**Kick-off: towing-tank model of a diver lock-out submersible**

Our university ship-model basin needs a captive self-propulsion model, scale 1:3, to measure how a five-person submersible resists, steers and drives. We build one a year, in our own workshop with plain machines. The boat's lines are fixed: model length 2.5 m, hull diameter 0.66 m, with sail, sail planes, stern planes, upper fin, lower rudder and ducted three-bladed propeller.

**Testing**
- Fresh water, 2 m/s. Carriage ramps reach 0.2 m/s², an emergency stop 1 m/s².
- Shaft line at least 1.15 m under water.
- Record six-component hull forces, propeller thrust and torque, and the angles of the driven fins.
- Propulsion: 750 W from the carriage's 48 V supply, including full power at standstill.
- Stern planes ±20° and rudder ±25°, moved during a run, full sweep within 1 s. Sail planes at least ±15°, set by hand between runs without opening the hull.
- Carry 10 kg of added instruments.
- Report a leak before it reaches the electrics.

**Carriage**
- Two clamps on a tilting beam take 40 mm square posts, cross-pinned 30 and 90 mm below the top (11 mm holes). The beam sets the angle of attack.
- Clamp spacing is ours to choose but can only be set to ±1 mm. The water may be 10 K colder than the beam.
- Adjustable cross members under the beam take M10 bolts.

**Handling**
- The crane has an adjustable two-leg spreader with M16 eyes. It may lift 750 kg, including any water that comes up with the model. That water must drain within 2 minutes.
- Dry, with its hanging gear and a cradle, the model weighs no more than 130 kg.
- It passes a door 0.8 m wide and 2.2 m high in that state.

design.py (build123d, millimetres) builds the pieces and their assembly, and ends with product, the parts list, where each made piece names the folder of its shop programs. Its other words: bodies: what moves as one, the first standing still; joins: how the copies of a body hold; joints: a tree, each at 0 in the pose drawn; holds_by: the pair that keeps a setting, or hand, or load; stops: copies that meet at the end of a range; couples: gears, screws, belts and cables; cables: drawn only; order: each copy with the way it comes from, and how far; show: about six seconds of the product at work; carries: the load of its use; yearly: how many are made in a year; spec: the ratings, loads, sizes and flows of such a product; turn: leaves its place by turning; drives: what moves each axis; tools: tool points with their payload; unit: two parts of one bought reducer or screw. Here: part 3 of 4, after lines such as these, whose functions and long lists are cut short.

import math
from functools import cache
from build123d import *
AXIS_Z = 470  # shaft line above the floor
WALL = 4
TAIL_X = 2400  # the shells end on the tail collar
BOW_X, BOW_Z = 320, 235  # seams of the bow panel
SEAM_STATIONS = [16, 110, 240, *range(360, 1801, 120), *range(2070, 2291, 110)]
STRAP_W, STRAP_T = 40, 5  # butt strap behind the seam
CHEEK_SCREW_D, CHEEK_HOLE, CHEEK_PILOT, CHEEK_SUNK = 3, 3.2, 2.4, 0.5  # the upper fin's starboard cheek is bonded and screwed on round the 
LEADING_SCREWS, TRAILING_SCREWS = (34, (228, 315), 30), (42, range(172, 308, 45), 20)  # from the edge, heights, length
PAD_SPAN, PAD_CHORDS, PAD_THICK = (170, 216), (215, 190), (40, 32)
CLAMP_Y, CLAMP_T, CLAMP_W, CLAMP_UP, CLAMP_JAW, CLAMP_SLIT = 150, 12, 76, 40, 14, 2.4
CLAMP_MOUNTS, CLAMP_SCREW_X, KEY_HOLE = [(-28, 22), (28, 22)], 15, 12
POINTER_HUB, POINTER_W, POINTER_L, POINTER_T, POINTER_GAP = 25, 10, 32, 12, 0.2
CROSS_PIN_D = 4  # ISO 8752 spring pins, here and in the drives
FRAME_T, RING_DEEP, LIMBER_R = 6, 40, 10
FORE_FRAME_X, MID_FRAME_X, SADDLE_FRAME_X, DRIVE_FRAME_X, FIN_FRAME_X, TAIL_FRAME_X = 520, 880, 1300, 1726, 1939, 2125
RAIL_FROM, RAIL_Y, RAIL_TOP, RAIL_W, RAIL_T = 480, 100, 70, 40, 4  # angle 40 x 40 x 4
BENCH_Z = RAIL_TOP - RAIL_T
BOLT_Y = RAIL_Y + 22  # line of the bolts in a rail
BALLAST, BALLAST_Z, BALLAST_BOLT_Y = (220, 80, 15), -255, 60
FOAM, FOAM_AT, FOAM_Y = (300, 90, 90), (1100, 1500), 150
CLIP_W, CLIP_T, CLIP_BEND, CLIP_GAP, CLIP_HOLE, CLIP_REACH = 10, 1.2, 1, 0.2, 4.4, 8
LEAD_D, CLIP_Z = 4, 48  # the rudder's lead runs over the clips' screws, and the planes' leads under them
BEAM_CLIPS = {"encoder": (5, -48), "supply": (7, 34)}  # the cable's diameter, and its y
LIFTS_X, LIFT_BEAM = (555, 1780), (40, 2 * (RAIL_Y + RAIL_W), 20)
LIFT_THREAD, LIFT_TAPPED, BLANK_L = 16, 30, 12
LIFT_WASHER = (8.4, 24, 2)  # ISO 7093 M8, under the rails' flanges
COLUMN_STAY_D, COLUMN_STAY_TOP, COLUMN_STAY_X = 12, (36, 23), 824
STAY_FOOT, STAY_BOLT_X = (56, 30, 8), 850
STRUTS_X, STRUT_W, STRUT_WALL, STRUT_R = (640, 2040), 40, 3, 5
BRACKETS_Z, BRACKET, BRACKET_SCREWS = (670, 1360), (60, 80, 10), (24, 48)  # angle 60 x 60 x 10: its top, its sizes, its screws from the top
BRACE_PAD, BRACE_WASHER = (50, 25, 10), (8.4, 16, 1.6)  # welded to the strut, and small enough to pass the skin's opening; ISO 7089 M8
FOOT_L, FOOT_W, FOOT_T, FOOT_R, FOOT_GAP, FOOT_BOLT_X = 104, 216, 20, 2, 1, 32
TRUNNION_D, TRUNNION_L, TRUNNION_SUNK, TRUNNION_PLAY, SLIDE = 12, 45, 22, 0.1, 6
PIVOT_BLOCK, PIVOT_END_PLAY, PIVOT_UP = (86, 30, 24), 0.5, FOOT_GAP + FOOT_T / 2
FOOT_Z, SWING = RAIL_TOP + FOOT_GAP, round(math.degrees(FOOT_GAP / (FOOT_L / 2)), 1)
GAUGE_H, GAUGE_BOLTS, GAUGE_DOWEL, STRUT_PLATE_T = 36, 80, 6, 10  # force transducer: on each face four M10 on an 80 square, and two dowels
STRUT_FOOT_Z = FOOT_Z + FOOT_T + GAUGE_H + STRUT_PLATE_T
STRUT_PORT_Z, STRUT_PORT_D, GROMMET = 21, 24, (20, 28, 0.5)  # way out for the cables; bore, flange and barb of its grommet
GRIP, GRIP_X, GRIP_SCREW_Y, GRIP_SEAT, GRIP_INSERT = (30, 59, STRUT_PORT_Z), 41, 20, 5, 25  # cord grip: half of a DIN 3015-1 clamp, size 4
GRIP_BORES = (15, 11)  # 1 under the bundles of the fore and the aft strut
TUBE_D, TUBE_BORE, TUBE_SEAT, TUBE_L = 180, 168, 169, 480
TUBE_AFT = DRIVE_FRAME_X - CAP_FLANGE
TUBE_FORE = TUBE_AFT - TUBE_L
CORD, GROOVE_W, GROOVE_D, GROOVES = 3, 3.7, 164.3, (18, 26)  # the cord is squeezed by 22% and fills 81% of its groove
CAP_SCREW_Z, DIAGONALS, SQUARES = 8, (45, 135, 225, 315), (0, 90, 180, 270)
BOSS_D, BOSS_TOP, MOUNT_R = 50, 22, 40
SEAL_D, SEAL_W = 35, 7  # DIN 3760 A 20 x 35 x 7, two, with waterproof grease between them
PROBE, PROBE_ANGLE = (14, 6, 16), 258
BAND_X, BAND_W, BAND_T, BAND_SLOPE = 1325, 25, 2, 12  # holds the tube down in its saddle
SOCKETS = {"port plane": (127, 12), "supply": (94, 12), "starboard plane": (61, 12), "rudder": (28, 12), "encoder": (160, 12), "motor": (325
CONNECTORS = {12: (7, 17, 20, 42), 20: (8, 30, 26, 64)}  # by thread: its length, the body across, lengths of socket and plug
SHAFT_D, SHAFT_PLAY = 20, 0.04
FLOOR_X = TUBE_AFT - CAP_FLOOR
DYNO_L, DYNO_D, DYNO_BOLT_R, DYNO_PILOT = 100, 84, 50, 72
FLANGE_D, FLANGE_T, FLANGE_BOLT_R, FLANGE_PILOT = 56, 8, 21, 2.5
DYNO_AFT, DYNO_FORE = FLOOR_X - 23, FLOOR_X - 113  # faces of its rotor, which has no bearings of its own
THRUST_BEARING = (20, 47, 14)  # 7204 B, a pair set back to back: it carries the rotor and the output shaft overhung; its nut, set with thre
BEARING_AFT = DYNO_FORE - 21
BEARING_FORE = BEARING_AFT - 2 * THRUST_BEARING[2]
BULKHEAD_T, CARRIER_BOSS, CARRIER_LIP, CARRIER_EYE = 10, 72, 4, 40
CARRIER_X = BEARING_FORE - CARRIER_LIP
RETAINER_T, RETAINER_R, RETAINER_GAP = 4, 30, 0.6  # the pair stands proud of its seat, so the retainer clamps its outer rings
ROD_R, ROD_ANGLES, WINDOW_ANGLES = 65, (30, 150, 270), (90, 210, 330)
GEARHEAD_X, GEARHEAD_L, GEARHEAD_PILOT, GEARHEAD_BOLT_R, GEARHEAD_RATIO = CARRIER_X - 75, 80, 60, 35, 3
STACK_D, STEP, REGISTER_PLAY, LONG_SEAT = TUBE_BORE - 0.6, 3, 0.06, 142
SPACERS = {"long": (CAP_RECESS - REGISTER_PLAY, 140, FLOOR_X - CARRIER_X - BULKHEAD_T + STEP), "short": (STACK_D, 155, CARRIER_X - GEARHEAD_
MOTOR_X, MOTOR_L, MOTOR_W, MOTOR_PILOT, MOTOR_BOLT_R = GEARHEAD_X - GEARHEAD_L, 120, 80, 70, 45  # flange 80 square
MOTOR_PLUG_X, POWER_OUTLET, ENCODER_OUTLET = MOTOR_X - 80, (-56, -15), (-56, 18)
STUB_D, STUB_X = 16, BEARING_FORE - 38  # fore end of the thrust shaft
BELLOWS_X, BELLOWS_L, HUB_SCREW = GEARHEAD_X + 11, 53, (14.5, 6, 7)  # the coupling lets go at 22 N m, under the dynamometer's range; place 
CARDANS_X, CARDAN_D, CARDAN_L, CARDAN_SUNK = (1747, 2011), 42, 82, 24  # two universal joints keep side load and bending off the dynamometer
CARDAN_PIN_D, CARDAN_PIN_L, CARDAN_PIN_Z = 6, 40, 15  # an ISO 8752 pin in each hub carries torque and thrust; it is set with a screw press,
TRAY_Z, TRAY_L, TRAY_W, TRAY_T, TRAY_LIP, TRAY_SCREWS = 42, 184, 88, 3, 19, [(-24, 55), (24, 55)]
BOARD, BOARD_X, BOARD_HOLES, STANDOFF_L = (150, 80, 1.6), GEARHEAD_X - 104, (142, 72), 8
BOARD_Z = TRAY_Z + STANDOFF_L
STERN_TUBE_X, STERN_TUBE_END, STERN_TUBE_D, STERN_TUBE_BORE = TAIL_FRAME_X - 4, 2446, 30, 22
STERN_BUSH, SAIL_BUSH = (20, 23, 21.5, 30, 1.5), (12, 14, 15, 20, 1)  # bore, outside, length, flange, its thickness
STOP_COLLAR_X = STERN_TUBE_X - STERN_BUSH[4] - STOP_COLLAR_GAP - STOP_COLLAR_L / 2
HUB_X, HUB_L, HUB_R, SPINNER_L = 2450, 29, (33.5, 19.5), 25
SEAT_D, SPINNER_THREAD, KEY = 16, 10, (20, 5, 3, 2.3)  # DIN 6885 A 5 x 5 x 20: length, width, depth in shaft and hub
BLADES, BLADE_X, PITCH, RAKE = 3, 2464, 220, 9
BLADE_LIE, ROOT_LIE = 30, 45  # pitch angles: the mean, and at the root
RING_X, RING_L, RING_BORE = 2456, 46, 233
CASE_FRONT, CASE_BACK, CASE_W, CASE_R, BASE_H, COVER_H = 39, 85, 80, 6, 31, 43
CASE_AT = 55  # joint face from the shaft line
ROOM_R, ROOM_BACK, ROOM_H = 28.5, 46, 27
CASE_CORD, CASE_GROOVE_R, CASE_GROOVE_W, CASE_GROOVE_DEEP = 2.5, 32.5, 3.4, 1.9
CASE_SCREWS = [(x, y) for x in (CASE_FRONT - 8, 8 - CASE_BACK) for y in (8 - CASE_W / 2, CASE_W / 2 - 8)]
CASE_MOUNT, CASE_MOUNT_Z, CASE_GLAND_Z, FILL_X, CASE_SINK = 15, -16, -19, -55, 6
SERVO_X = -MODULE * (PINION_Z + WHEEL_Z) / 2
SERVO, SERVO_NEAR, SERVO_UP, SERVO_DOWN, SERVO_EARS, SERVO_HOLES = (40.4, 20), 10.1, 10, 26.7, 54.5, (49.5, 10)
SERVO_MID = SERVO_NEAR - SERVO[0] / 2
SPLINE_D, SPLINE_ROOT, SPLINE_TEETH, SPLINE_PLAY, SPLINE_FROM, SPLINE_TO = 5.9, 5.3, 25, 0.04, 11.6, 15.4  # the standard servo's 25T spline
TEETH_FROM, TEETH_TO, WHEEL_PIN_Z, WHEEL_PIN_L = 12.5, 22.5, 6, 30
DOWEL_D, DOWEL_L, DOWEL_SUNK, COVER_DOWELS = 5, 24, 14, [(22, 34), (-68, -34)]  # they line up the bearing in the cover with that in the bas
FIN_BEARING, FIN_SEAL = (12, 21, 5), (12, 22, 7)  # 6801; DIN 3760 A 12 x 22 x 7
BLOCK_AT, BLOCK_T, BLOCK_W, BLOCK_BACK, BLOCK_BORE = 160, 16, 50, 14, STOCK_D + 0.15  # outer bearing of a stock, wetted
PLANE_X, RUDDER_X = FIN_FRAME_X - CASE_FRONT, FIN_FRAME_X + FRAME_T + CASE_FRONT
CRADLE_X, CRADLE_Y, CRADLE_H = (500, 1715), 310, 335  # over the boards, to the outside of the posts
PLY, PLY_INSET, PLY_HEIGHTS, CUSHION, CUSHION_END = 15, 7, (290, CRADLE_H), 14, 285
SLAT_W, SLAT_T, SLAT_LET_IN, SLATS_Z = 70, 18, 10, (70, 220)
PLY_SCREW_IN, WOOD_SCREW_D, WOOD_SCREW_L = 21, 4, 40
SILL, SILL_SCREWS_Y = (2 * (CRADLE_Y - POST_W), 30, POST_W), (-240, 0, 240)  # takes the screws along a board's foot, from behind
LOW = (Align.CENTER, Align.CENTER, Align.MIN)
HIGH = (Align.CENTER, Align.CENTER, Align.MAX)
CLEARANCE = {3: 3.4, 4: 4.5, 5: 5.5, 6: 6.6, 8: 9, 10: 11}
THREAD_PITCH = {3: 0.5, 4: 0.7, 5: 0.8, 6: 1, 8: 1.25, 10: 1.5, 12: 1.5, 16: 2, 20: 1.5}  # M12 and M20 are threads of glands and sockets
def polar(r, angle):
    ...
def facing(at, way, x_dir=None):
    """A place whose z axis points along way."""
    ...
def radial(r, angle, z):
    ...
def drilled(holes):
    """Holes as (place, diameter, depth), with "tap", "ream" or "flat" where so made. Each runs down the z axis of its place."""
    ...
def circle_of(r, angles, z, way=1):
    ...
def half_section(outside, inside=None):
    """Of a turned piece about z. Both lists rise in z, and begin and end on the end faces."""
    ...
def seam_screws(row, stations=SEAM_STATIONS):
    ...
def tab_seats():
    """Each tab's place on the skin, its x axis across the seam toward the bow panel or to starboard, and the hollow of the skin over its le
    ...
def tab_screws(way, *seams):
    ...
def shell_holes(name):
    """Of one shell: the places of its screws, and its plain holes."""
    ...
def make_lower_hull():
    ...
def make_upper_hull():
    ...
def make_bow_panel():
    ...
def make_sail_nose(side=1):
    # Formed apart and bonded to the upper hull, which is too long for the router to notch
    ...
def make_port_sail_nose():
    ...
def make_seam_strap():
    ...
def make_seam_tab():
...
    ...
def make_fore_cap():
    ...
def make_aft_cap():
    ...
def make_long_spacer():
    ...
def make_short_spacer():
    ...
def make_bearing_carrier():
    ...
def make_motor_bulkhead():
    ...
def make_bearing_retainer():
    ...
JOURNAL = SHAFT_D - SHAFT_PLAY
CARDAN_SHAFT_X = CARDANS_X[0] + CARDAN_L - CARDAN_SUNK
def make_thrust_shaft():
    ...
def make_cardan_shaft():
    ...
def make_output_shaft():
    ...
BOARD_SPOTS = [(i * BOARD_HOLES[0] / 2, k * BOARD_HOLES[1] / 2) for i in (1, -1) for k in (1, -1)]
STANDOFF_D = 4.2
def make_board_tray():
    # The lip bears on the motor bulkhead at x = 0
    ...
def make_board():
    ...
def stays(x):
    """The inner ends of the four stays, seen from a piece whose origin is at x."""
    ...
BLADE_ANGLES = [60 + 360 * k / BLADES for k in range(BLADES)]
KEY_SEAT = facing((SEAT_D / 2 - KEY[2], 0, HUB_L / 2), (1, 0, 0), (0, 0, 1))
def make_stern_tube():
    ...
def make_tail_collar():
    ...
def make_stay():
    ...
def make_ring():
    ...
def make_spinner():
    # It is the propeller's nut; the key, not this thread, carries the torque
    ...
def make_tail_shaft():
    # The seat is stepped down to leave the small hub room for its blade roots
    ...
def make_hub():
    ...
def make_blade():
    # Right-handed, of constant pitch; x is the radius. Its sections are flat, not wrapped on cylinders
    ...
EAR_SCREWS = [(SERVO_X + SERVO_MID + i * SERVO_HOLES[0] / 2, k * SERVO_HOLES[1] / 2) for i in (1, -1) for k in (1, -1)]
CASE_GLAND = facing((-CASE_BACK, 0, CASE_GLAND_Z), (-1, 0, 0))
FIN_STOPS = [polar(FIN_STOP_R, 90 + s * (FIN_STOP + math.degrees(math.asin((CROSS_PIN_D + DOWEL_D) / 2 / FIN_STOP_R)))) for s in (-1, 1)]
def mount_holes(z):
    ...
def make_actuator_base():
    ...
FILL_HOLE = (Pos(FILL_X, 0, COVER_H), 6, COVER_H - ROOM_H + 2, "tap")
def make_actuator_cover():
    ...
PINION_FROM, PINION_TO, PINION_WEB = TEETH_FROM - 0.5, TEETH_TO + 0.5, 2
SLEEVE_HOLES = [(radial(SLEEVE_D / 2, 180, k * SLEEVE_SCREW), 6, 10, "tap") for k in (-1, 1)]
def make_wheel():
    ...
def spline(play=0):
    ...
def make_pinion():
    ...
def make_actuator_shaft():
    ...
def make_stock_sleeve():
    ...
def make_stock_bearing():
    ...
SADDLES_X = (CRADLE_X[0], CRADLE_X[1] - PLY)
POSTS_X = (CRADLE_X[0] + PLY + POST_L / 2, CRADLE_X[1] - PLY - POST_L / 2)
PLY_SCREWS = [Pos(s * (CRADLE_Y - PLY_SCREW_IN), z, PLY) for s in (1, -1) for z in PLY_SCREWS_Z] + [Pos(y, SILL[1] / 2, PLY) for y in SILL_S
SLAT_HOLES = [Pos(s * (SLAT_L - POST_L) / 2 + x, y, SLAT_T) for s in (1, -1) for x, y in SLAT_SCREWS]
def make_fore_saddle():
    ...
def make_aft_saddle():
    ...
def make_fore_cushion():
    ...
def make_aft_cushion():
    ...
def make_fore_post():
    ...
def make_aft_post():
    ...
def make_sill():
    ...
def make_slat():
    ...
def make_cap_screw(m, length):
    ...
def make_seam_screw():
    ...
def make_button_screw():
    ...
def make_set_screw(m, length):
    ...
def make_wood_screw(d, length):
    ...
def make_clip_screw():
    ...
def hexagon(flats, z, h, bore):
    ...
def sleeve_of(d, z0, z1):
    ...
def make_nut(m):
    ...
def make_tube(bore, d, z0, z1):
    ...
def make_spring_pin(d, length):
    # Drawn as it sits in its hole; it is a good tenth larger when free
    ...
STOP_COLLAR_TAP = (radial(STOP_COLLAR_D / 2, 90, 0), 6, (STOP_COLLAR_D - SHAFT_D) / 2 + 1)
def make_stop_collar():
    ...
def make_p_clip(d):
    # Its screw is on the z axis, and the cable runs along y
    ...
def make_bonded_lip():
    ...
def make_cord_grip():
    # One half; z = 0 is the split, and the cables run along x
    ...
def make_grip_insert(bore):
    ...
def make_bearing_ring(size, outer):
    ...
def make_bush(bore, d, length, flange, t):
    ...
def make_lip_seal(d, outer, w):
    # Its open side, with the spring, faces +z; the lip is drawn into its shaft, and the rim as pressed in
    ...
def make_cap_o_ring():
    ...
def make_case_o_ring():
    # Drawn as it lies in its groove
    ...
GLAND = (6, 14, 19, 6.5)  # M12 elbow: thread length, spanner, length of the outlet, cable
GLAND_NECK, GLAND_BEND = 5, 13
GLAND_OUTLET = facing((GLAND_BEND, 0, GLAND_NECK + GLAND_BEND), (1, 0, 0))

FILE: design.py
def make_gland():
    thread, flats, high, cable = GLAND
    r = 0.47 * flats
    outlet = turned([(r, 0), (r, high, -0.2 * flats)], sleeve_of(cable, 0, high))
    with BuildPart() as gland:
        revolve(half_section([(6, -thread, 0.7), (6, 0), (r, 0), (r, GLAND_NECK)], sleeve_of(cable, -thread, GLAND_NECK)), Axis.Z)
        with BuildSketch(Plane.XY.offset(GLAND_NECK)):
            Circle(6)
            Circle(cable / 2, mode=Mode.SUBTRACT)
        revolve(axis=Axis((GLAND_BEND, 0, GLAND_NECK), (0, 1, 0)), revolution_arc=90)
        add([hexagon(flats, 0, 0.24 * high, cable), GLAND_OUTLET * outlet, GLAND_OUTLET * hexagon(flats, 0.3 * high, 0.35 * high, cable)])
    return gland.part


def make_bulkhead_socket(m):
    # Its O-ring, under the hexagon, and its contacts are left undrawn
    thread, d, length, _ = CONNECTORS[m]
    with BuildPart() as socket:
        revolve(half_section(rod(m, -thread, length, 0.7)), Axis.Z)
        add(hexagon(d, 0, length / 2, m))
    return socket.part


def make_wet_plug(m):
    # z = 0 is the socket's face; the locking sleeve screws on below it
    _, d, socket, length = CONNECTORS[m]
    low = 1 - socket / 2
    return turned([*rod(d, low, 0.4 * length, 1), (0.4 * d, 0.4 * length), (0.4 * d, 0.6 * length), (0.27 * d, length)], [(m / 2, low, 0.5), (m / 2, 0), (0, 0), (0, length)])


def make_dowel(d, length):
    return turned(rod(d, 0, length, d / 10))


def make_key():
    with BuildPart() as key:
        with BuildSketch():
            SlotOverall(KEY[0], KEY[1])
        extrude(amount=KEY[1])
    return key.part


GAUGE_TAPS = [(facing((*spot, z), (0, 0, way)), 10, 17.5) for spot in GAUGE_HOLES for z, way in ((0, -1), (GAUGE_H, 1))]
GAUGE_OUTLET = (FOOT_L / 2 + 2, 0, GAUGE_H / 2)


def make_force_transducer():
    dowel = make_dowel(GAUGE_DOWEL - 0.02, 2 * GAUGE_DOWEL)
    with BuildPart() as gauge:
        with BuildSketch():
            RectangleRounded(FOOT_L, FOOT_L, 10)
        extrude(amount=GAUGE_H)
        with BuildSketch(Plane.XY.offset(GAUGE_H / 2)):
            Rectangle(FOOT_L + 2, FOOT_L + 2)
            Circle(42, mode=Mode.SUBTRACT)
        extrude(amount=2, both=True, mode=Mode.SUBTRACT)
        with Locations(facing(GAUGE_OUTLET, (1, 0, 0))):
            Cylinder(6, 15, align=HIGH)
        with Locations(*[(*spot, z) for spot in GAUGE_DOWELS for z in (-GAUGE_DOWEL, GAUGE_H - GAUGE_DOWEL)]):
            add(dowel)
        add(drilled(GAUGE_TAPS), mode=Mode.SUBTRACT)
    return gauge.part


DYNO_OUTLET = (0, DYNO_D / 2 + 14, 30 - DYNO_L)


def make_dynamometer_case():
    with BuildPart() as case:
        outside = [(DYNO_D / 2, -DYNO_L, 1), (DYNO_D / 2, -FLANGE_T), (56, -FLANGE_T), (56, 0), (DYNO_PILOT / 2 - 0.02, 0), (DYNO_PILOT / 2 - 0.02, 2)]
        add(turned(outside, [(15.3, -DYNO_L), (15.3, -36), (32, -36), (32, 2)], [(p, CLEARANCE[5], FLANGE_T) for p in circle_of(DYNO_BOLT_R, DIAGONALS, 0)]))
        with Locations((0, DYNO_OUTLET[1] - 6, DYNO_OUTLET[2])):
            Box(16, 26, 20, align=LOW)
    return case.part


DYNO_TAPS = [(p, 5, 12) for p in circle_of(FLANGE_BOLT_R, DIAGONALS, DYNO_FORE - FLOOR_X, -1) + circle_of(FLANGE_BOLT_R, DIAGONALS, DYNO_AFT - FLOOR_X)]


def make_dynamometer_rotor():
    a, b = DYNO_FORE - FLOOR_X, DYNO_AFT - FLOOR_X
    pilots = [(facing((0, 0, z), (0, 0, way)), SHAFT_D, FLANGE_PILOT + 0.5) for z, way in ((a, -1), (b, 1))]
    return turned([*sleeve_of(FLANGE_D, a, a + 12), *sleeve_of(30, a + 12, b - 12), *sleeve_of(FLANGE_D, b - 12, b)], None, pilots + DYNO_TAPS)


GEARHEAD_TAPS = [*((p, 6, 13) for p in circle_of(GEARHEAD_BOLT_R, DIAGONALS, 0)), *((p, 5, 13) for p in circle_of(MOTOR_BOLT_R, DIAGONALS, -GEARHEAD_L, -1))]


def make_gearhead_case():
    with BuildPart() as case:
        revolve(half_section([(MOTOR_W / 2, -GEARHEAD_L), (MOTOR_W / 2, 0), (GEARHEAD_PILOT / 2 - 0.01, 0), (GEARHEAD_PILOT / 2 - 0.01, 3)]), Axis.Z)
        with BuildSketch(Plane.XY.offset(-GEARHEAD_L)):
            RectangleRounded(MOTOR_W + 1, MOTOR_W + 1, 8)
        extrude(amount=25)
        add(drilled([(Pos(0, 0, 3), 41, GEARHEAD_L + 3), (facing((0, 0, -GEARHEAD_L), (0, 0, -1)), MOTOR_PILOT, 3.5), *GEARHEAD_TAPS]), mode=Mode.SUBTRACT)
    return case.part


def make_gearhead_output():
    return turned([*sleeve_of(40.6, -38, 3), (SHAFT_D / 2, 3), (SHAFT_D / 2, 35, 0.5)])


def make_gearhead_input():
    return turned(sleeve_of(40.6, 5 - GEARHEAD_L, -38.5), None, [(facing((0, 0, 5 - GEARHEAD_L), (0, 0, -1)), 19, 31)])


def make_motor_stator():
    with BuildPart() as motor:
        outside = [(35, -MOTOR_L, 3), (35, -95), (39.5, -95), (39.5, 0), (MOTOR_PILOT / 2 - 0.01, 0), (MOTOR_PILOT / 2 - 0.01, 3)]
        revolve(half_section(outside, [(0, -MOTOR_L), (0, -90), (20.3, -90), (20.3, -12), (9.7, -12), (9.7, 3)]), Axis.Z)
        with BuildSketch():
            RectangleRounded(MOTOR_W, MOTOR_W, 8)
            Circle(30, mode=Mode.SUBTRACT)
            with Locations(*[polar(MOTOR_BOLT_R, a) for a in DIAGONALS]):
                Circle(CLEARANCE[5] / 2, mode=Mode.SUBTRACT)
        extrude(amount=-10)
        for (x, y), w in ((POWER_OUTLET, 20), (ENCODER_OUTLET, 14)):  # plugs for power and encoder
            with Locations((x + 8, y, MOTOR_PLUG_X - MOTOR_X)):
                Box(36, w, 36, align=LOW)
    return motor.part


def make_motor_rotor():
    return turned([*sleeve_of(40, -89, -13), (9.5, -13), (9.5, 35, 0.5)])


def clamp_screws(length):
    x, y, z = HUB_SCREW
    return [facing((x, y, height), (0, 1, 0)) for height in (z, length - z)]


BELLOWS_SCREWS, CARDAN_SCREWS = clamp_screws(BELLOWS_L), clamp_screws(CARDAN_L)
CARDAN_PINS = [radial(CARDAN_PIN_L / 2, 90, z) for z in (CARDAN_PIN_Z, CARDAN_L - CARDAN_PIN_Z)]


def clamp_taps(screws):
    return [(screw * Pos(0, 0, -6.75), 5, 12) for screw in screws]

def clamp_coupling(outside, bores, deep, slit, screws):
    """Its two hubs are slit, and drawn shut by screws across the slit."""
    length = outside[-1][1]
    with BuildPart() as coupling:
        revolve(half_section(outside), Axis.Z)
        with Locations((0, 0, 0), (0, 0, length - slit)):
            Box(30, 1.5, slit, align=(Align.MIN, Align.CENTER, Align.MIN), mode=Mode.SUBTRACT)
        add(drilled([(UNDERSIDE, bores[0], deep), (Pos(0, 0, length), bores[1], deep)]), mode=Mode.SUBTRACT)
        add(drilled([hole for screw in screws for hole in [(screw * Pos(0, 0, 15), 9.2, 15), (screw, CLEARANCE[5], 6), (screw, 5, 25)]]), mode=Mode.SUBTRACT)
    return coupling.part


def make_bellows_coupling():
    folds = [(19 - 2.5 * (k % 2), 26 + 1.2 * k) for k in range(11)]
    outside = [(21, 0, 0.5), (21, 15), *rod(60, 15, 26, 1), *folds, (21, 38), (21, BELLOWS_L, 0.5)]
    return clamp_coupling(outside, (SHAFT_D, STUB_D), BELLOWS_L / 2, 14, BELLOWS_SCREWS)


def make_cardan_joint():
    # Its two forks and their cross stand in line, and are drawn as one
    hubs = clamp_coupling(rod(CARDAN_D, 0, CARDAN_L), (JOURNAL, JOURNAL), CARDAN_SUNK + 1, 20, CARDAN_SCREWS)
    middle, block, cross = CARDAN_L / 2, 20, 10
    with BuildPart() as joint:
        add(hubs)
        add(drilled([(place, CARDAN_PIN_D, CARDAN_D) for place in CARDAN_PINS]), mode=Mode.SUBTRACT)
        with Locations((0, 0, middle)):
            Box(CARDAN_D, CARDAN_D, block + 6, mode=Mode.SUBTRACT)
            Box(block, block, block)
        for plane, way in ((Plane.XZ, -1), (Plane.YZ, 1)):
            for side in (1, -1):
                with BuildSketch(plane.offset(side * block / 2)):
                    SlotCenterPoint((0, middle + way * 3), (0, middle), 1.8 * cross)
                    with Locations((0, middle + way * 7)):
                        Rectangle(1.8 * cross, 14)
                extrude(amount=side * 8.5)
    return joint.part


def make_servo_case():
    with BuildPart() as case:
        with BuildSketch(Plane.XY.offset(-SERVO_DOWN)):
            with Locations((SERVO_MID, 0)):
                RectangleRounded(*SERVO, 1)
        extrude(amount=SERVO_UP + SERVO_DOWN)
        with BuildSketch():
            with Locations((SERVO_MID, 0)):
                RectangleRounded(SERVO_EARS, SERVO[1], 1.6)
                with GridLocations(*SERVO_HOLES, 2, 2):
                    Circle(2.2, mode=Mode.SUBTRACT)
        extrude(amount=2.5)
        Cylinder(6.5, SPLINE_FROM, align=LOW)
        with Locations((0, 0, SPLINE_FROM)):
            Cylinder(SPLINE_D / 2 + 0.2, 2, align=HIGH, mode=Mode.SUBTRACT)
    return case.part


def make_servo_output():
    with BuildPart() as output:
        with BuildSketch(Plane.XY.offset(SPLINE_FROM)):
            Polygon(*spline(), align=None)
        extrude(amount=SPLINE_TO - SPLINE_FROM)
        with Locations((0, 0, SPLINE_FROM)):
            Cylinder(SPLINE_D / 2, 2, align=HIGH)
        with Locations((0, 0, SPLINE_TO)):
            Hole(1.5, 5)
    return output.part


def make_grommet():
    # Four barbed fingers spring out behind the wall
    bore, flange, barb = GROMMET
    r, back, end = STRUT_PORT_D / 2 - 0.05, -STRUT_WALL - 0.1, -STRUT_WALL - 3.5
    with BuildPart() as grommet:
        revolve(half_section([(r - 0.5, end), (r + barb, back), (r, back), (r, 0), (flange / 2, 0), (flange / 2, 2, -1)], [(r - 1.2, end), (r - 1.2, 0), (bore / 2, 0), (bore / 2, 2, -0.8)]), Axis.Z)
        for w, h in ((flange, 3), (3, flange)):
            Box(w, h, -end, align=HIGH, mode=Mode.SUBTRACT)
    return grommet.part


def make_leak_probe():
    with BuildPart() as probe:
        Box(*PROBE, align=LOW)
    return probe.part


def make_plug(d):
    # The cable enters at z = 0
    return turned([(0.3 * d, 0), (0.42 * d, 0.8 * d), (0.42 * d, 2 * d), *rod(d, 2 * d, 2.7 * d, 1)])


# ---------------------------------------------------------------- places

SHIP = Pos(0, 0, AXIS_Z) * Rot(0, 0, -90)  # the stern points to -y
FLOOR = SHIP * Pos(0, 0, -AXIS_Z)
SIDES = (1, -1)  # starboard, port


def aft(x):
    """On the shaft line at x: x to starboard, y up, z aft."""
    return SHIP * facing((x, 0, 0), (1, 0, 0), (0, 1, 0))


def fore(x):
    return aft(x) * Rot(0, 180, 0)


def within(frames, places):
    return [frame * place for frame in frames for place in places]


def up(*heights):
    return [Pos(0, 0, z) for z in heights]


def flat_on(spots, z, way=1):
    return [facing((*spot, z), (0, 0, way)) for spot in spots]


SADDLES = [FLOOR * facing((CRADLE_X[0] + PLY, 0, 0), (-1, 0, 0), (0, -1, 0)), FLOOR * facing((SADDLES_X[1], 0, 0), (1, 0, 0), (0, 1, 0))]
FORE_POSTS, AFT_POSTS = ([FLOOR * Pos(x, s * CRADLE_Y, 0) * Rot(0, 0, 90 - 90 * s) for s in SIDES] for x in POSTS_X)
SLATS = [FLOOR * facing((sum(CRADLE_X) / 2, s * (CRADLE_Y - SLAT_LET_IN), z), (0, s, 0), (s, 0, 0)) for s in SIDES for z in SLATS_Z]
TABS = [SHIP * seat * Pos(0, 0, -WALL - hollow - STRAP_T) for seam in tab_seats().values() for seat, hollow in seam]
RODS_END = GEARHEAD_X - 9
ACTUATORS = [SHIP * facing((PLANE_X, 0, 0), (0, s, 0), (1, 0, 0)) for s in (-1, 1)] + [SHIP * facing((RUDDER_X, 0, 0), (0, 0, -1), (-1, 0, 0))]
FINS = ["port plane", "starboard plane", "rudder"]
CASES, BLOCKS, SLEEVES = (within(ACTUATORS, up(z)) for z in (CASE_AT, BLOCK_AT, SLEEVE_AT))
SERVOS = within(CASES, [Pos(SERVO_X, 0, 0)])
FIN_BEARINGS = within(CASES, up(-FIN_BEARING[2], ROOM_H))
SAIL_STOCKS = [SHIP * sail_stock(s) for s in SIDES]
FEET = [SHIP * Pos(x, 0, FOOT_Z) * Rot(0, 0, turn) for x, turn in zip(STRUTS_X, (0, 180))]  # their cables leave toward midships
STRUT_FEET = within(FEET, up(STRUT_FOOT_Z - FOOT_Z))
GRIPS = within(STRUT_FEET, [Pos(GRIP_X, 0, STRUT_PORT_Z)])
PIVOTS = [SHIP * Pos(x, 0, RAIL_TOP) * Rot(0, 0, turn) * Pos(0, PIVOT_Y) for x in STRUTS_X for turn in (0, 180)]
BEAMS = [SHIP * Pos(x, 0, RAIL_TOP) for x in LIFTS_X]
LIFTS = [SHIP * Pos(x, 0, top - length) for x, top, length in zip(LIFTS_X, LIFTS_TOP, LIFTS_L)]
STAY_FEET = [SHIP * Pos((COLUMN_STAY_X + STAY_BOLT_X) / 2, s * BOLT_Y, RAIL_TOP) for s in SIDES]
UNDER_LIFTS = within([SHIP], flat_on([(x, s * BOLT_Y) for x in (*LIFTS_X, STAY_BOLT_X) for s in SIDES], BENCH_Z, -1))
STRUT_AXES = [SHIP * Pos(x, 0, 0) for x in STRUTS_X]
BRACKETS = within(STRUT_AXES, [Pos(BRACKET_X, 0, z) for z in BRACKETS_Z])
GLANDS = [SHIP * facing((SHIP.inverse() * case * CASE_GLAND).position, (out, 0, 0), (0, side, 0)) for case, out, side in zip(CASES, (-1, -1, 1), (-1, 1, 1))]  # their elbows point away from the shaft
LEAD_CLIPS = [SHIP * Pos(0, s * RAIL_Y, RAIL_TOP) * hole[0] for s in SIDES for hole in rail_clips(s)]
CABLE_CLIPS = [BEAMS[1] * hole[0] for hole in BEAM_TAPS]
POINTER = SHIP * CLAMP * Pos(0, 0, CLAMP_T + POINTER_GAP)
BOARD_AT = SHIP * Pos(BOARD_X, 0, BOARD_Z)
PROPELLER = aft(HUB_X) * Rot(0, 0, 90)
THRUST_BEARINGS = [aft(BEARING_FORE + k * THRUST_BEARING[2]) for k in (0, 1)]
CARDANS = [aft(CARDANS_X[0]), fore(CARDANS_X[1] + CARDAN_L)]
CAP_SOCKETS = {name: fore(TUBE_FORE) * seat for name, seat in SOCKET_SEATS.items()}
CAP_PLUGS = {name: CAP_SOCKETS[name] * Pos(0, 0, CONNECTORS[m][2]) for name, (_, m) in SOCKETS.items()}
PROBES = [fore(GEARHEAD_X) * Pos(0, 4 - TUBE_BORE / 2), fore(FLOOR_X) * Rot(0, 0, 270 - PROBE_ANGLE) * Pos(0, 4 - SPACERS["long"][1] / 2)]
# The cables' plugs lie to starboard until the carriage takes them, as (x, diameter): motor, fore transducer, encoder, supply, aft transducer
PLUGS, PLUGS_Y = [(460, 46), (420, 12), (1470, 20), (1510, 20), (1550, 12)], 400
FLOOR_PLUGS = [FLOOR * facing((x, PLUGS_Y, d / 2), (0, 1, 0)) for x, d in PLUGS]

# Fasteners by name: their places, each with its z axis against the way that it comes in
FAST = {
    "Slat screw": within(SLATS, SLAT_HOLES),
    "Saddle screw": within(SADDLES, PLY_SCREWS),
    "Lower seam screw": within([SHIP], seam_screws(-1)),
    "Bow seam screw": within([SHIP], shell_holes("bow")[0]),
    "Tab screw": within([SHIP], tab_screws(-1, *tab_seats()) + tab_screws(1, "middle")),
    "Upper seam screw": within([SHIP], seam_screws(1, [x for x in SEAM_STATIONS if x > BOW_X])),
    "Ballast bolt": within([fore(MID_FRAME_X)], flat_on([(s * BALLAST_BOLT_Y, BALLAST_Z) for s in SIDES], BALLAST[2])),
    "Ballast nut": within([aft(MID_FRAME_X + FRAME_T)], flat_on([(s * BALLAST_BOLT_Y, BALLAST_Z) for s in SIDES], BALLAST[2])),
    "Foot bolt": within(PIVOTS, [hole[0] for hole in PIVOT_BOLTS]),
    "Foot nut": within(PIVOTS, [hole[0] * Pos(0, 0, -PIVOT_BLOCK[2] - RAIL_T) * UNDERSIDE for hole in PIVOT_BOLTS]),
    "Trunnion": within(FEET, [hole[0] * Pos(0, 0, -TRUNNION_SUNK) for hole in TRUNNION_HOLES]),
    "Beam bolt": within(BEAMS, [hole[0] for hole in BEAM_HOLES[:2]]),
    "Stay bolt": within(STAY_FEET, STAY_FOOT_HOLES[0][:1]),
    "Beam washer": UNDER_LIFTS,
    "Beam nut": within(UNDER_LIFTS, up(LIFT_WASHER[2])),
    "Brace pad": within(STRUT_AXES, [facing((STRUT_W / 2, 0, z - PAD_DOWN), (1, 0, 0), (0, 0, -1)) for z in BRACKETS_Z]),
    "Brace washer": within(BRACKETS, [hole[0] for hole in BRACKET_HOLES]),
    "Brace screw": within(BRACKETS, [hole[0] * Pos(0, 0, BRACE_WASHER[2]) for hole in BRACKET_HOLES]),
    "Leading cheek screw": within(STRUT_AXES[1:], cheek_screws(False)),
    "Trailing cheek screw": within(STRUT_AXES[1:], cheek_screws(True)),
    "Lead clip": LEAD_CLIPS,
    "Clip screw": within(LEAD_CLIPS, up(2 * CLIP_T + CLIP_GAP)),
    "Beam clip screw": within(CABLE_CLIPS, up(2 * CLIP_T + CLIP_GAP)),
    "Blanking plug": [post * Pos(0, 0, length) for post, length in zip(LIFTS, LIFTS_L)],
    "Transducer screw": within(FEET, flat_on(GAUGE_HOLES, 0, -1)),
    "Strut screw": within(STRUT_FEET, flat_on(GAUGE_HOLES, 0)),
    "Grommet": within(STRUT_FEET, STRUT_HOLES[0][:1]),
    "Grip screw": within(STRUT_FEET, flat_on(GRIP_HOLES, STRUT_PORT_Z + GRIP_SEAT)),
    "Band screw": within([SHIP], flat_on([(BAND_X, s * BOLT_Y) for s in SIDES], RAIL_TOP + BAND_T)),
    "Band nut": within([SHIP], flat_on([(BAND_X, s * BOLT_Y) for s in SIDES], BENCH_Z, -1)),
    "Housing screw": within([aft(DRIVE_FRAME_X)], circle_of(MOUNT_R, DIAGONALS, FRAME_T)),
    "Tube screw": within([aft(TUBE_FORE)], TUBE_SCREWS),
    "Dynamometer screw": within([aft(FLOOR_X)], circle_of(DYNO_BOLT_R, DIAGONALS, -FLANGE_T, -1)),
    "Flange screw": within([aft(DYNO_AFT), fore(DYNO_FORE)], circle_of(FLANGE_BOLT_R, DIAGONALS, FLANGE_T)),
    "Retainer screw": within([aft(BEARING_AFT)], circle_of(RETAINER_R, WINDOW_ANGLES, RETAINER_T)),
    "Tie rod": within([aft(RODS_END)], circle_of(ROD_R, ROD_ANGLES, 0, -1)),
    "Tie rod nut": within([aft(GEARHEAD_X)], circle_of(ROD_R, ROD_ANGLES, 0, -1)),
    "Gearhead screw": within([aft(GEARHEAD_X)], circle_of(GEARHEAD_BOLT_R, DIAGONALS, BULKHEAD_T)),
    "Motor screw": within([aft(MOTOR_X)], circle_of(MOTOR_BOLT_R, DIAGONALS, -10, -1)),
    "Tray screw": within([aft(GEARHEAD_X)], flat_on(TRAY_SCREWS, -TRAY_T, -1)),
    "Board screw": within([BOARD_AT], flat_on(BOARD_SPOTS, BOARD[2])),
    "Bellows screw": within([aft(BELLOWS_X)], BELLOWS_SCREWS),
    "Coupling screw": within(CARDANS, CARDAN_SCREWS),
    "Coupling pin": [joint * pin for pin in CARDAN_PINS for joint in CARDANS],
    "Collar screw": [aft(STOP_COLLAR_X) * STOP_COLLAR_TAP[0]],
    **{f"{name.capitalize()} {half}": [places[name]] for name in ("motor", "encoder", "supply") for half, places in (("socket", CAP_SOCKETS), ("plug", CAP_PLUGS))},
    "Servo socket": [CAP_SOCKETS[fin] for fin in FINS],
    "Servo plug": [CAP_PLUGS[fin] for fin in FINS],
    "Cover dowel": within(CASES, flat_on(COVER_DOWELS, -DOWEL_SUNK)),
    "Stop dowel": within(CASES, flat_on(FIN_STOPS, -DOWEL_SUNK)),
    "Servo gland": GLANDS,
    "Servo screw": within(CASES, flat_on(EAR_SCREWS, 2.5)),
    "Pinion screw": within(SERVOS, up(SPLINE_TO + PINION_WEB)),
    "Cover screw": within(CASES, flat_on(CASE_SCREWS, COVER_H - CASE_SINK)),
    "Fill plug": within(CASES, [FILL_HOLE[0] * Pos(0, 0, 1)]),
    "Wheel pin": within(CASES, [facing((0, WHEEL_PIN_L - 10, WHEEL_PIN_Z), (0, 1, 0))]),
    "Actuator screw": within(CASES, [hole[0] * Pos(0, 0, FRAME_T) for hole in mount_holes(CASE_MOUNT_Z)]),
    "Block screw": within(BLOCKS, [hole[0] * Pos(0, 0, FRAME_T) for hole in mount_holes(BLOCK_T / 2)]),
    "Sleeve screw": within(SLEEVES, [SLEEVE_HOLES[0][0]]),
    "Stock screw": within(SLEEVES, [SLEEVE_HOLES[1][0]]),
    "Clamp insert": within([SHIP * CLAMP], flat_on(CLAMP_MOUNTS, 0)),
    "Clamp mounting screw": within([SHIP * CLAMP], flat_on(CLAMP_MOUNTS, CLAMP_T)),
    "Clamp screw": [SHIP * CLAMP * CLAMP_SCREW],
    "Stop screw": within([SHIP * CLAMP], flat_on(STOPS, CLAMP_T)),
    "Stay": within([aft(0)], stays(0)),
}


def at(places, piece):
    return [place * piece for place in places]


if __name__ == "__main__":
    seam_screw, wood_screw, set_screw, gland = make_seam_screw(), make_wood_screw(WOOD_SCREW_D, WOOD_SCREW_L), make_set_screw(6, 8), make_gland()
    nut_m6, nut_m8, dowel = make_nut(6), make_nut(8), make_dowel(DOWEL_D, DOWEL_L)
    small_socket, small_plug, clip_screw = make_bulkhead_socket(12), make_wet_plug(12), make_clip_screw()
    assembly = Compound(children=[
        SHIP * make_lower_hull(),  # Lower hull-1
        SHIP * make_upper_hull(),  # Upper hull-1
        SHIP * make_bow_panel(),  # Bow panel-1
        SHIP * make_sail_nose(),  # Sail nose-1
        SHIP * make_port_sail_nose(),  # Port sail nose-1
        *at([SHIP, SHIP * Rot(180, 0, 0)], make_seam_strap()),  # Seam strap
        *at(TABS, make_seam_tab()),  # Seam tab
        *at(FAST["Lower seam screw"], seam_screw),  # Lower seam screw
        *at(FAST["Upper seam screw"], seam_screw),  # Upper seam screw
        *at(FAST["Bow seam screw"], seam_screw),  # Bow seam screw
        *at(FAST["Tab screw"], seam_screw),  # Tab screw
        aft(FORE_FRAME_X) * make_fore_frame(),  # Fore frame-1
        aft(MID_FRAME_X) * make_mid_frame(),  # Mid frame-1
        aft(SADDLE_FRAME_X) * make_saddle_frame(),  # Saddle frame-1
        aft(DRIVE_FRAME_X) * make_drive_frame(),  # Drive frame-1
        aft(FIN_FRAME_X) * make_fin_frame(),  # Fin frame-1
        aft(TAIL_FRAME_X) * make_tail_frame(),  # Tail frame-1
        SHIP * Pos(0, RAIL_Y, RAIL_TOP) * make_rail(),  # Starboard rail-1
        SHIP * Pos(0, -RAIL_Y, RAIL_TOP) * make_port_rail(),  # Port rail-1
        *at(within([fore(MID_FRAME_X), aft(MID_FRAME_X + FRAME_T)], [Pos(0, BALLAST_Z)]), make_ballast()),  # Trim weight
        *at(FAST["Ballast bolt"], make_cap_screw(8, 50)),  # Ballast bolt
        *at(FAST["Ballast nut"], nut_m8),  # Ballast nut
        *at([SHIP * Pos(x, s * FOAM_Y, RAIL_TOP) for x in FOAM_AT for s in SIDES], make_foam_block()),  # Buoyancy block
        *at(BEAMS, make_lifting_beam()),  # Lifting beam
        LIFTS[0] * make_fore_lifting_post(),  # Fore lifting post-1
        LIFTS[1] * make_aft_lifting_post(),  # Aft lifting post-1
        *at(FAST["Beam bolt"], make_cap_screw(8, 40)),  # Beam bolt
        BEAMS[0] * Pos(0, 0, LIFT_BEAM[2]) * make_lifting_column(),  # Lifting column-1
        SHIP * Pos(LIFTS_X[0], 0, COLUMN_TOP) * make_column_head(),  # Column head-1
        *at(within([SHIP], leaning_pair(*COLUMN_STAY_ENDS)), make_column_stay()),  # Column stay
        *at(STAY_FEET, make_stay_foot()),  # Stay foot
        *at(FAST["Stay bolt"], make_cap_screw(8, 25)),  # Stay bolt
        *at(FAST["Beam washer"], make_tube(*LIFT_WASHER[:2], 0, LIFT_WASHER[2])),  # Beam washer
        *at(FAST["Beam nut"], nut_m8),  # Beam nut
        *at(FAST["Lead clip"], make_p_clip(LEAD_D)),  # Lead clip
        *at(FAST["Clip screw"], clip_screw),  # Clip screw
        CABLE_CLIPS[0] * make_p_clip(BEAM_CLIPS["encoder"][0]),  # Encoder cable clip-1
        CABLE_CLIPS[1] * make_p_clip(BEAM_CLIPS["supply"][0]),  # Supply cable clip-1
        *at(FAST["Beam clip screw"], clip_screw),  # Beam clip screw
        *at(FAST["Blanking plug"], make_set_screw(LIFT_THREAD, BLANK_L)),  # Blanking plug
        *at(FEET, make_strut_foot()),  # Strut foot
        *at(FAST["Trunnion"], make_dowel(TRUNNION_D, TRUNNION_L)),  # Trunnion
        *at(PIVOTS[:2], make_pivot_block()),  # Pivot block
        *at(PIVOTS[2:], make_slide_block()),  # Slide block
        *at(FAST["Foot bolt"], make_cap_screw(8, 40)),  # Foot bolt
        *at(FAST["Foot nut"], nut_m8),  # Foot nut
        FEET[0] * Pos(0, 0, FOOT_T) * make_force_transducer(),  # Fore transducer-1
        FEET[1] * Pos(0, 0, FOOT_T) * make_force_transducer(),  # Aft transducer-1
        *at(FAST["Transducer screw"], make_cap_screw(10, 35)),  # Transducer screw
        *at(within(FEET, up(FOOT_T + GAUGE_H)), make_strut_plate()),  # Strut plate
        *at(STRUT_FEET, make_strut()),  # Strut
        *at(FAST["Brace pad"], make_brace_pad()),  # Brace pad
        *at(BRACKETS, make_brace_bracket()),  # Brace bracket
        *at(within(STRUT_AXES, leaning_pair(*BRACE_ENDS)), make_brace()),  # Brace
        *at(within(STRUT_AXES, up(BRACKETS_Z[1])), make_yoke()),  # Yoke
        *at(FAST["Brace washer"], make_tube(*BRACE_WASHER[:2], 0, BRACE_WASHER[2])),  # Brace washer
        *at(FAST["Brace screw"], make_cap_screw(8, 20)),  # Brace screw
        *at(FAST["Grommet"], make_grommet()),  # Grommet
        *at(within(GRIPS, [Rot(180, 0, 0), Rot(0, 0, 0)]), make_cord_grip()),  # Cord grip
        GRIPS[0] * Rot(0, 90, 0) * make_grip_insert(GRIP_BORES[0]),  # Fore grip insert-1
        GRIPS[1] * Rot(0, 90, 0) * make_grip_insert(GRIP_BORES[1]),  # Aft grip insert-1
        *at(FAST["Grip screw"], make_cap_screw(6, 35)),  # Grip screw
        *at(FAST["Strut screw"], make_cap_screw(10, 25)),  # Strut screw
        aft(TUBE_FORE) * make_housing_tube(),  # Housing tube-1
        fore(TUBE_FORE) * make_fore_cap(),  # Fore cap-1
        aft(TUBE_AFT) * make_aft_cap(),  # Aft cap-1
        *at(within([aft(TUBE_AFT), fore(TUBE_FORE)], up(*(-z for z in GROOVES))), make_cap_o_ring()),  # Cap O-ring
        *at(FAST["Tube screw"], make_button_screw()),  # Tube screw
        *at(FAST["Housing screw"], make_cap_screw(6, 16)),  # Housing screw
        aft(BAND_X) * make_housing_band(),  # Housing band-1
        *at(FAST["Band screw"], make_cap_screw(6, 16)),  # Band screw
        *at(FAST["Band nut"], nut_m6),  # Band nut
        *at(FAST["Motor socket"], make_bulkhead_socket(20)),  # Motor socket
        *at(FAST["Encoder socket"], small_socket),  # Encoder socket
        *at(FAST["Supply socket"], small_socket),  # Supply socket
        *at(FAST["Servo socket"], small_socket),  # Servo socket
        *at(FAST["Motor plug"], make_wet_plug(20)),  # Motor plug
        *at(FAST["Encoder plug"], small_plug),  # Encoder plug
        *at(FAST["Supply plug"], small_plug),  # Supply plug
        *at(FAST["Servo plug"], small_plug),  # Servo plug
        *at([aft(TUBE_AFT + SEAL_FLOOR + k * SEAL_W) for k in (0, 1)], make_lip_seal(SHAFT_D, SEAL_D, SEAL_W)),  # Shaft seal
        aft(FLOOR_X) * make_dynamometer_case(),  # Dynamometer case-1
        aft(FLOOR_X) * make_dynamometer_rotor(),  # Dynamometer rotor-1
        *at(FAST["Dynamometer screw"], make_cap_screw(5, 16)),  # Dynamometer screw
        aft(DYNO_AFT) * make_output_shaft(),  # Output shaft-1
        aft(STUB_X) * make_thrust_shaft(),  # Thrust shaft-1
        *at(FAST["Flange screw"], make_cap_screw(5, 16)),  # Flange screw
        aft(CARRIER_X) * make_bearing_carrier(),  # Bearing carrier-1
        *at(THRUST_BEARINGS, make_bearing_ring(THRUST_BEARING, True)),  # Thrust bearing outer ring
        *at(THRUST_BEARINGS, make_bearing_ring(THRUST_BEARING, False)),  # Thrust bearing inner ring
        aft(BEARING_AFT) * make_bearing_retainer(),  # Bearing retainer-1
        *at(FAST["Retainer screw"], make_cap_screw(4, 12)),  # Retainer screw
        fore(BEARING_FORE) * make_nut(20),  # Bearing nut-1
        *at(FAST["Tie rod"], turned([(3, -260, 0.6), (3, 0)])),  # Tie rod
        aft(CARRIER_X + BULKHEAD_T - STEP) * make_long_spacer(),  # Long spacer-1
        aft(GEARHEAD_X + BULKHEAD_T - STEP) * make_short_spacer(),  # Short spacer-1
        *at(FAST["Tie rod nut"], nut_m6),  # Tie rod nut
        aft(BELLOWS_X) * make_bellows_coupling(),  # Bellows coupling-1
        *at(FAST["Bellows screw"], make_cap_screw(5, 16)),  # Bellows screw
        aft(GEARHEAD_X) * make_motor_bulkhead(),  # Motor bulkhead-1
        aft(GEARHEAD_X) * make_gearhead_case(),  # Gearhead case-1
        aft(GEARHEAD_X) * make_gearhead_output(),  # Gearhead output-1
        aft(GEARHEAD_X) * make_gearhead_input(),  # Gearhead input-1
        *at(FAST["Gearhead screw"], make_cap_screw(6, 20)),  # Gearhead screw
        aft(MOTOR_X) * make_motor_stator(),  # Motor stator-1
        aft(MOTOR_X) * make_motor_rotor(),  # Motor rotor-1

        *at(FAST["Motor screw"], make_cap_screw(5, 20)),  # Motor screw
        SHIP * Pos(GEARHEAD_X, 0, TRAY_Z) * make_board_tray(),  # Board tray-1
        *at(FAST["Tray screw"], make_cap_screw(4, 12)),  # Tray screw
        *at(within([BOARD_AT], flat_on(BOARD_SPOTS, -STANDOFF_L)), make_tube(3, STANDOFF_D, 0, STANDOFF_L)),  # Standoff
        BOARD_AT * make_board(),  # Signal board-1
        *at(FAST["Board screw"], make_cap_screw(3, 6)),  # Board screw
        *at(PROBES, make_leak_probe()),  # Leak probe
        *at(CARDANS, make_cardan_joint()),  # Cardan joint
        aft(CARDAN_SHAFT_X) * make_cardan_shaft(),  # Cardan shaft-1
        *at(FAST["Coupling screw"], make_cap_screw(5, 16)),  # Coupling screw
        *at(FAST["Coupling pin"], make_spring_pin(CARDAN_PIN_D, CARDAN_PIN_L)),  # Coupling pin
        aft(STOP_COLLAR_X) * make_stop_collar(),  # Stop collar-1
        *at(FAST["Collar screw"], set_screw),  # Collar screw
        aft(STERN_TUBE_X) * make_stern_tube(),  # Stern tube-1
        *at([fore(STERN_TUBE_X), aft(STERN_TUBE_END)], make_bush(*STERN_BUSH)),  # Stern bush
        aft(TAIL_X) * make_tail_collar(),  # Tail collar-1
        PROPELLER * make_tail_shaft(),  # Tail shaft-1
        PROPELLER * KEY_SEAT * make_key(),  # Key-1
        PROPELLER * make_hub(),  # Hub-1
        *at([PROPELLER * Pos(0, 0, BLADE_X - HUB_X) * Rot(0, 0, a) * Rot(BLADE_LIE, 0, 0) for a in BLADE_ANGLES], make_blade()),  # Blade
        aft(HUB_X + HUB_L) * make_spinner(),  # Spinner-1
        aft(RING_X) * make_ring(),  # Ring-1
        *at(FAST["Stay"], make_stay()),  # Stay
        *at(CASES, make_actuator_base()),  # Actuator base
        *at(CASES, make_actuator_cover()),  # Actuator cover
        *at(FAST["Cover dowel"], dowel),  # Cover dowel
        *at(FAST["Stop dowel"], dowel),  # Stop dowel
        *at(within(CASES, up(-CASE_GROOVE_DEEP / 2)), make_case_o_ring()),  # Case O-ring
        *at(FAST["Cover screw"], make_cap_screw(5, 50)),  # Cover screw
        *at(FAST["Fill plug"], make_cap_screw(6, 16)),  # Fill plug
        *at(within(CASES, FILL_HOLE[:1]), make_tube(8.25, 11, 0, 1)),  # Plug seal ring
        *at(within(CASES, FILL_HOLE[:1]), make_bonded_lip()),  # Plug seal lip
        *at(FAST["Servo gland"], gland),  # Servo gland
        *at(FAST["Actuator screw"], make_cap_screw(6, 20)),  # Actuator screw
        *at(SERVOS, make_servo_case()),  # Servo case
        *at(SERVOS, make_servo_output()),  # Servo output
        *at(FAST["Servo screw"], make_cap_screw(4, 12)),  # Servo screw
        *at(SERVOS, make_pinion()),  # Pinion
        *at(FAST["Pinion screw"], make_cap_screw(3, 6)),  # Pinion screw
        *at(CASES, make_wheel()),  # Gear wheel
        *at(CASES, make_actuator_shaft()),  # Actuator shaft
        *at(FAST["Wheel pin"], make_spring_pin(CROSS_PIN_D, WHEEL_PIN_L)),  # Wheel pin
        *at(FIN_BEARINGS, make_bearing_ring(FIN_BEARING, True)),  # Fin bearing outer ring
        *at(FIN_BEARINGS, make_bearing_ring(FIN_BEARING, False)),  # Fin bearing inner ring
        *at(within(CASES, up(COVER_H - FIN_SEAL[2])), make_lip_seal(*FIN_SEAL)),  # Actuator seal
        *at(SLEEVES, make_stock_sleeve()),  # Stock sleeve
        *at(FAST["Sleeve screw"], set_screw),  # Sleeve screw
        *at(FAST["Stock screw"], set_screw),  # Stock screw
        *at(BLOCKS, make_stock_bearing()),  # Stock bearing
        *at(FAST["Block screw"], make_cap_screw(6, 20)),  # Block screw
        *at(ACTUATORS, make_fin_stock()),  # Fin stock
        *at(ACTUATORS[:2], make_stern_plane()),  # Stern plane
        ACTUATORS[2] * Rot(0, 0, 180) * make_rudder(),  # Rudder-1
        STRUT_AXES[1] * make_upper_fin(),  # Upper fin-1
        STRUT_AXES[1] * make_upper_fin_cheek(),  # Upper fin cheek-1
        *at(FAST["Leading cheek screw"], make_wood_screw(CHEEK_SCREW_D, LEADING_SCREWS[2])),  # Leading cheek screw
        *at(FAST["Trailing cheek screw"], make_wood_screw(CHEEK_SCREW_D, TRAILING_SCREWS[2])),  # Trailing cheek screw
        SAIL_STOCKS[0] * make_root_pad(),  # Starboard root pad-1
        SAIL_STOCKS[1] * make_port_root_pad(),  # Port root pad-1
        *at(within(SAIL_STOCKS, up(PAD_SPAN[1])), make_bush(*SAIL_BUSH)),  # Sail bush
        SAIL_STOCKS[0] * make_sail_stock(),  # Sail stock-1
        POINTER * make_pointer(),  # Pointer-1
        POINTER * radial(12, 0, POINTER_T / 2) * make_spring_pin(CROSS_PIN_D, 24),  # Pointer pin-1
        *at(FAST["Stop screw"], make_cap_screw(5, 10)),  # Stop screw
        *at(SAIL_STOCKS, make_sail_plane()),  # Sail plane
        SHIP * CLAMP * make_clamp_seat(),  # Clamp seat-1
        *at(FAST["Clamp insert"], make_tube(5, INSERT_D, -INSERT_L, 0)),  # Clamp insert
        SHIP * CLAMP * make_sail_clamp(),  # Sail clamp-1
        *at(FAST["Clamp mounting screw"], make_cap_screw(5, 20)),  # Clamp mounting screw
        *at(FAST["Clamp screw"], make_cap_screw(6, 25)),  # Clamp screw
        SADDLES[0] * make_fore_saddle(),  # Fore saddle-1
        SADDLES[1] * make_aft_saddle(),  # Aft saddle-1
        SADDLES[0] * make_fore_cushion(),  # Fore cushion-1
        SADDLES[1] * make_aft_cushion(),  # Aft cushion-1
        *at(FORE_POSTS, make_fore_post()),  # Fore post
        *at(AFT_POSTS, make_aft_post()),  # Aft post
        *at(within(SADDLES, [Pos(0, SILL[1] / 2)]), make_sill()),  # Sill
        *at(SLATS, make_slat()),  # Slat
        *at(FAST["Slat screw"], wood_screw),  # Slat screw
        *at(FAST["Saddle screw"], wood_screw),  # Saddle screw
        FLOOR_PLUGS[0] * make_plug(PLUGS[0][1]),  # Carriage power plug-1
        FLOOR_PLUGS[2] * make_plug(PLUGS[2][1]),  # Carriage encoder plug-1
        FLOOR_PLUGS[3] * make_plug(PLUGS[3][1]),  # Carriage supply plug-1
        *at(FLOOR_PLUGS[1::3], make_plug(PLUGS[1][1])),  # Transducer plug
    ])

# ---------------------------------------------------------------- the product

UP, DOWN, FORWARD, ASTERN, STARBOARD, PORT = [0, 0, 1], [0, 0, -1], [0, 1, 0], [0, -1, 0], [1, 0, 0], [-1, 0, 0]
YELLOW, GREY, WHITE, ANODISED = "#cfc42c paint", "#55565c paint", "#e6e2dc paint", "anodised aluminium"
ALLOY, STAINLESS, BRASS, ACETAL = "aluminium 6061-T6", "stainless steel 316", "brass C360", "acetal (POM)"
FRAMES = ["Fore frame-1", "Mid frame-1", "Saddle frame-1", "Drive frame-1", "Fin frame-1", "Tail frame-1"]
RAILS = ["Starboard rail-1", "Port rail-1"]
FIN_COPIES = ["Stern plane-1", "Stern plane-2", "Rudder-1"]
PADS = ["Starboard root pad-1", "Port root pad-1"]
STRUT_BODIES = ["fore strut", "aft strut"]
LIFTING_POSTS = ["Fore lifting post-1", "Aft lifting post-1"]


def point(place):
    return [round(v, 3) for v in place.position]


def heading(place, way=1):
    return [round(way * v, 6) for v in (place * Pos(0, 0, 1)).position - place.position]


def world(x, y, z):
    return point(SHIP * Pos(x, y, z))


def copies(name, count, first=1):
    return [f"{name}-{first + k}" for k in range(count)]


def made(name, material, finish, folder=None, **more):
    return {name: {"folder": folder or name.lower().replace(" ", "_"), "material": material, "finish": finish, **more}}


def bought(what, *names, **more):
    return {name: {"bought": what, **more} for name in names}


def thread(male, d, pitch, z0, z1):
    return {"male": male, "d": d, "pitch": pitch, "from": [0, 0, z0], "to": [0, 0, z1]}


def taps(holes):
    return [{"male": False, "d": d, "pitch": THREAD_PITCH[d], "from": point(place), "to": point(place * Pos(0, 0, -depth))} for place, d, depth, *_ in holes]


def connector(name, m, poles):
    """A socket in the fore cap, and its plug."""
    screwed, d, length, _ = CONNECTORS[m]
    pitch = THREAD_PITCH[m]
    ends = [thread(True, m, pitch, 0, -screwed), thread(True, m, pitch, length / 2, length)]
    return {
        **bought(f"wet-mateable bulkhead socket M{m} x {pitch}, keyed, {poles}, IP68, with O-ring and pigtail", f"{name} socket", material="brass", finish="nickel", grams=round(d * d / 10), threads=ends),
        **bought(f"wet-mateable cable plug with locking sleeve, keyed, {poles}, IP68", f"{name} plug", material=ACETAL, finish="black plastic", grams=round(d * d / 16), threads=[thread(False, m, pitch, 1 - length / 2, 0)]),
    }


def put(names, way, travel):
    return {"put": names if isinstance(names, list) else [names], "from": way, "travel": travel}


def fasten(name, travel, share=0, of=1):
    """Steps that put in the copies of a fastener, or one share of them; those that come the same way go together."""
    each, ways = len(FAST[name]) // of, {}
    for k in range(share * each, (share + 1) * each):
        ways.setdefault(tuple(heading(FAST[name][k])), []).append(f"{name}-{k + 1}")
    return [put(names, list(way), travel) for way, names in ways.items()]


def lead(name, *moves):
    return {"put": [name], "path": [list(move) for move in moves]}


def under_rails(name, numbers):
    """Nuts and washers come in from the side, under the flange of a rail."""
    return [lead(f"{name}-{n}", (0, 0, -18), (math.copysign(120, FAST[name][n - 1].position.X), 0, 0)) for n in numbers]


def group(name, first, *steps):
    return {"group": name, "steps": [{"put": first if isinstance(first, list) else [first]}, *steps]}


def actuator_steps(k):
    n, fin, out, inward = k + 1, FINS[k], heading(CASES[k]), heading(CASES[k], -1)
    lower, upper = ([f"Fin bearing {ring} ring-{2 * k + i}" for ring in ("outer", "inner")] for i in (1, 2))
    return [
        group(f"{fin} gear", f"Actuator shaft-{n}", put(f"Gear wheel-{n}", inward, 35), *fasten("Wheel pin", 30, k, 3)),
        group(f"{fin} cover", f"Actuator cover-{n}", put(upper, inward, 35), put(f"Actuator seal-{n}", out, 10)),
        group(
            f"{fin} actuator", f"Actuator base-{n}", *fasten("Cover dowel", 20, k, 3), *fasten("Stop dowel", 20, k, 3),
            put(lower, out, 10), put([f"Servo case-{n}", f"Servo output-{n}"], out, 30), *fasten("Servo screw", 20, k, 3),
            put(f"Pinion-{n}", out, 10), *fasten("Pinion screw", 15, k, 3), put(f"@{fin} gear", out, 35), put(f"Case O-ring-{n}", out, 70), put(f"@{fin} cover", out, 70),
            *fasten("Cover screw", 60, k, 3), put([f"Plug seal ring-{n}", f"Plug seal lip-{n}"], out, 5), *fasten("Fill plug", 20, k, 3),
            *fasten("Servo gland", 10, k, 3), put(f"Stock sleeve-{n}", out, 20), *fasten("Sleeve screw", 10, k, 3),
        ),
        group(f"{fin} fin", FIN_COPIES[k], put(f"Fin stock-{n}", inward, 120)),
    ]


def strut_steps(k):
    n, blocks = k + 1, copies(("Pivot block", "Slide block")[k], 2)
    return [
        group(
            f"foot {n}", f"Strut foot-{n}", *fasten("Trunnion", 25, k, 2), put(f"{('Fore', 'Aft')[k]} transducer-1", UP, 10), *fasten("Transducer screw", 40, k, 2),
            put(blocks[0], STARBOARD, 30), put(blocks[1], PORT, 30),
        ),
        group(
            f"strut {n}", f"Strut plate-{n}", put(f"Strut-{n}", UP, 10), *fasten("Brace pad", 10, k, 2), *fasten("Grommet", 10, k, 2),
            put(f"Cord grip-{2 * n - 1}", UP, 20), put(f"{('Fore', 'Aft')[k]} grip insert-1", UP, 20), put(f"Cord grip-{2 * n}", UP, 20), *fasten("Grip screw", 55, k, 2),
        ),
        put(f"@foot {n}", UP, 300), *fasten("Foot bolt", 45, k, 2), *under_rails("Foot nut", range(4 * k + 1, 4 * k + 5)), put(f"@strut {n}", UP, 300), *fasten("Strut screw", 30, k, 2),
    ]


def brace_steps(k):
    lower, upper = copies("Brace bracket", 2, 2 * k + 1)
    return [
        group(f"braces {k + 1}", lower, put(copies("Brace", 2, 2 * k + 1), UP, 10), put(f"Yoke-{k + 1}", UP, 10), put(upper, DOWN, 10)),
        put(f"@braces {k + 1}", ASTERN, 20), *fasten("Brace washer", 5, k, 2), *fasten("Brace screw", 25, k, 2),
    ]


def bearing(n):
    return [f"Thrust bearing outer ring-{n}", f"Thrust bearing inner ring-{n}"]


LEADS = ["Motor", "Encoder", "Supply", "Servo"]
ORDER = [
    {"put": ["Aft saddle-1"]}, put(copies("Aft post", 2), FORWARD, 20), put("Sill-2", FORWARD, 50), *fasten("Saddle screw", 45, 1, 2),
    put(copies("Slat", 2), STARBOARD, 20), put(copies("Slat", 2, 3), PORT, 20), put("Fore post-1", PORT, 20), put("Fore post-2", STARBOARD, 20), *fasten("Slat screw", 45),
    put("Sill-1", FORWARD, 50), put("Fore saddle-1", FORWARD, 20), *fasten("Saddle screw", 45, 0, 2), put(["Fore cushion-1", "Aft cushion-1"], UP, 200), put("Lower hull-1", UP, 250),
    *(step for k in range(3) for step in actuator_steps(k)),
    group(
        "skeleton", RAILS[0], *(put(frame, FORWARD, 850) for frame in FRAMES[2::-1]), *(put(frame, ASTERN, 420) for frame in FRAMES[3:]), put(RAILS[1], FORWARD, 1700),
        put("Seam strap-1", STARBOARD, 60), put("Seam strap-2", PORT, 60),
        put("Trim weight-1", DOWN, 120), put("Trim weight-2", DOWN, 120), *fasten("Ballast bolt", 55), *fasten("Ballast nut", 18),
        *(step for k, fin in enumerate(FINS) for step in [put(f"Stock bearing-{k + 1}", DOWN, 250), *fasten("Block screw", 25, k, 3)]),
        group("stern tube", "Stern tube-1", put("Stern bush-1", FORWARD, 25), put("Stern bush-2", ASTERN, 25)), put("@stern tube", ASTERN, 220), put("Tail collar-1", ASTERN, 80),
    ),
    put("@skeleton", UP, 340), *fasten("Lower seam screw", 15),
    # The actuators come and go from above, between the rails, while the cardan shaft is out
    *(step for k, inboard in enumerate((43, -43)) for step in [lead(f"@{FINS[k]} actuator", (inboard, 0, 0), (0, 0, 300)), *fasten("Actuator screw", 25, k, 3)]),
    lead("@rudder actuator", (0, -8, 0), (0, 0, 380)), *fasten("Actuator screw", 25, 2, 3),
    *(put(f"@{fin} fin", heading(actuator), 100) for fin, actuator in zip(FINS, ACTUATORS)),
    lead("Stock screw-1", (0, 25, 0), (-25, 0, 0), (0, 0, 300)), lead("Stock screw-2", (0, 25, 0), (25, 0, 0), (0, 0, 300)), lead("Stock screw-3", (0, -15, 0), (60, 0, 0), (0, 0, 400)),
    *fasten("Lead clip", 15), *fasten("Clip screw", 15),
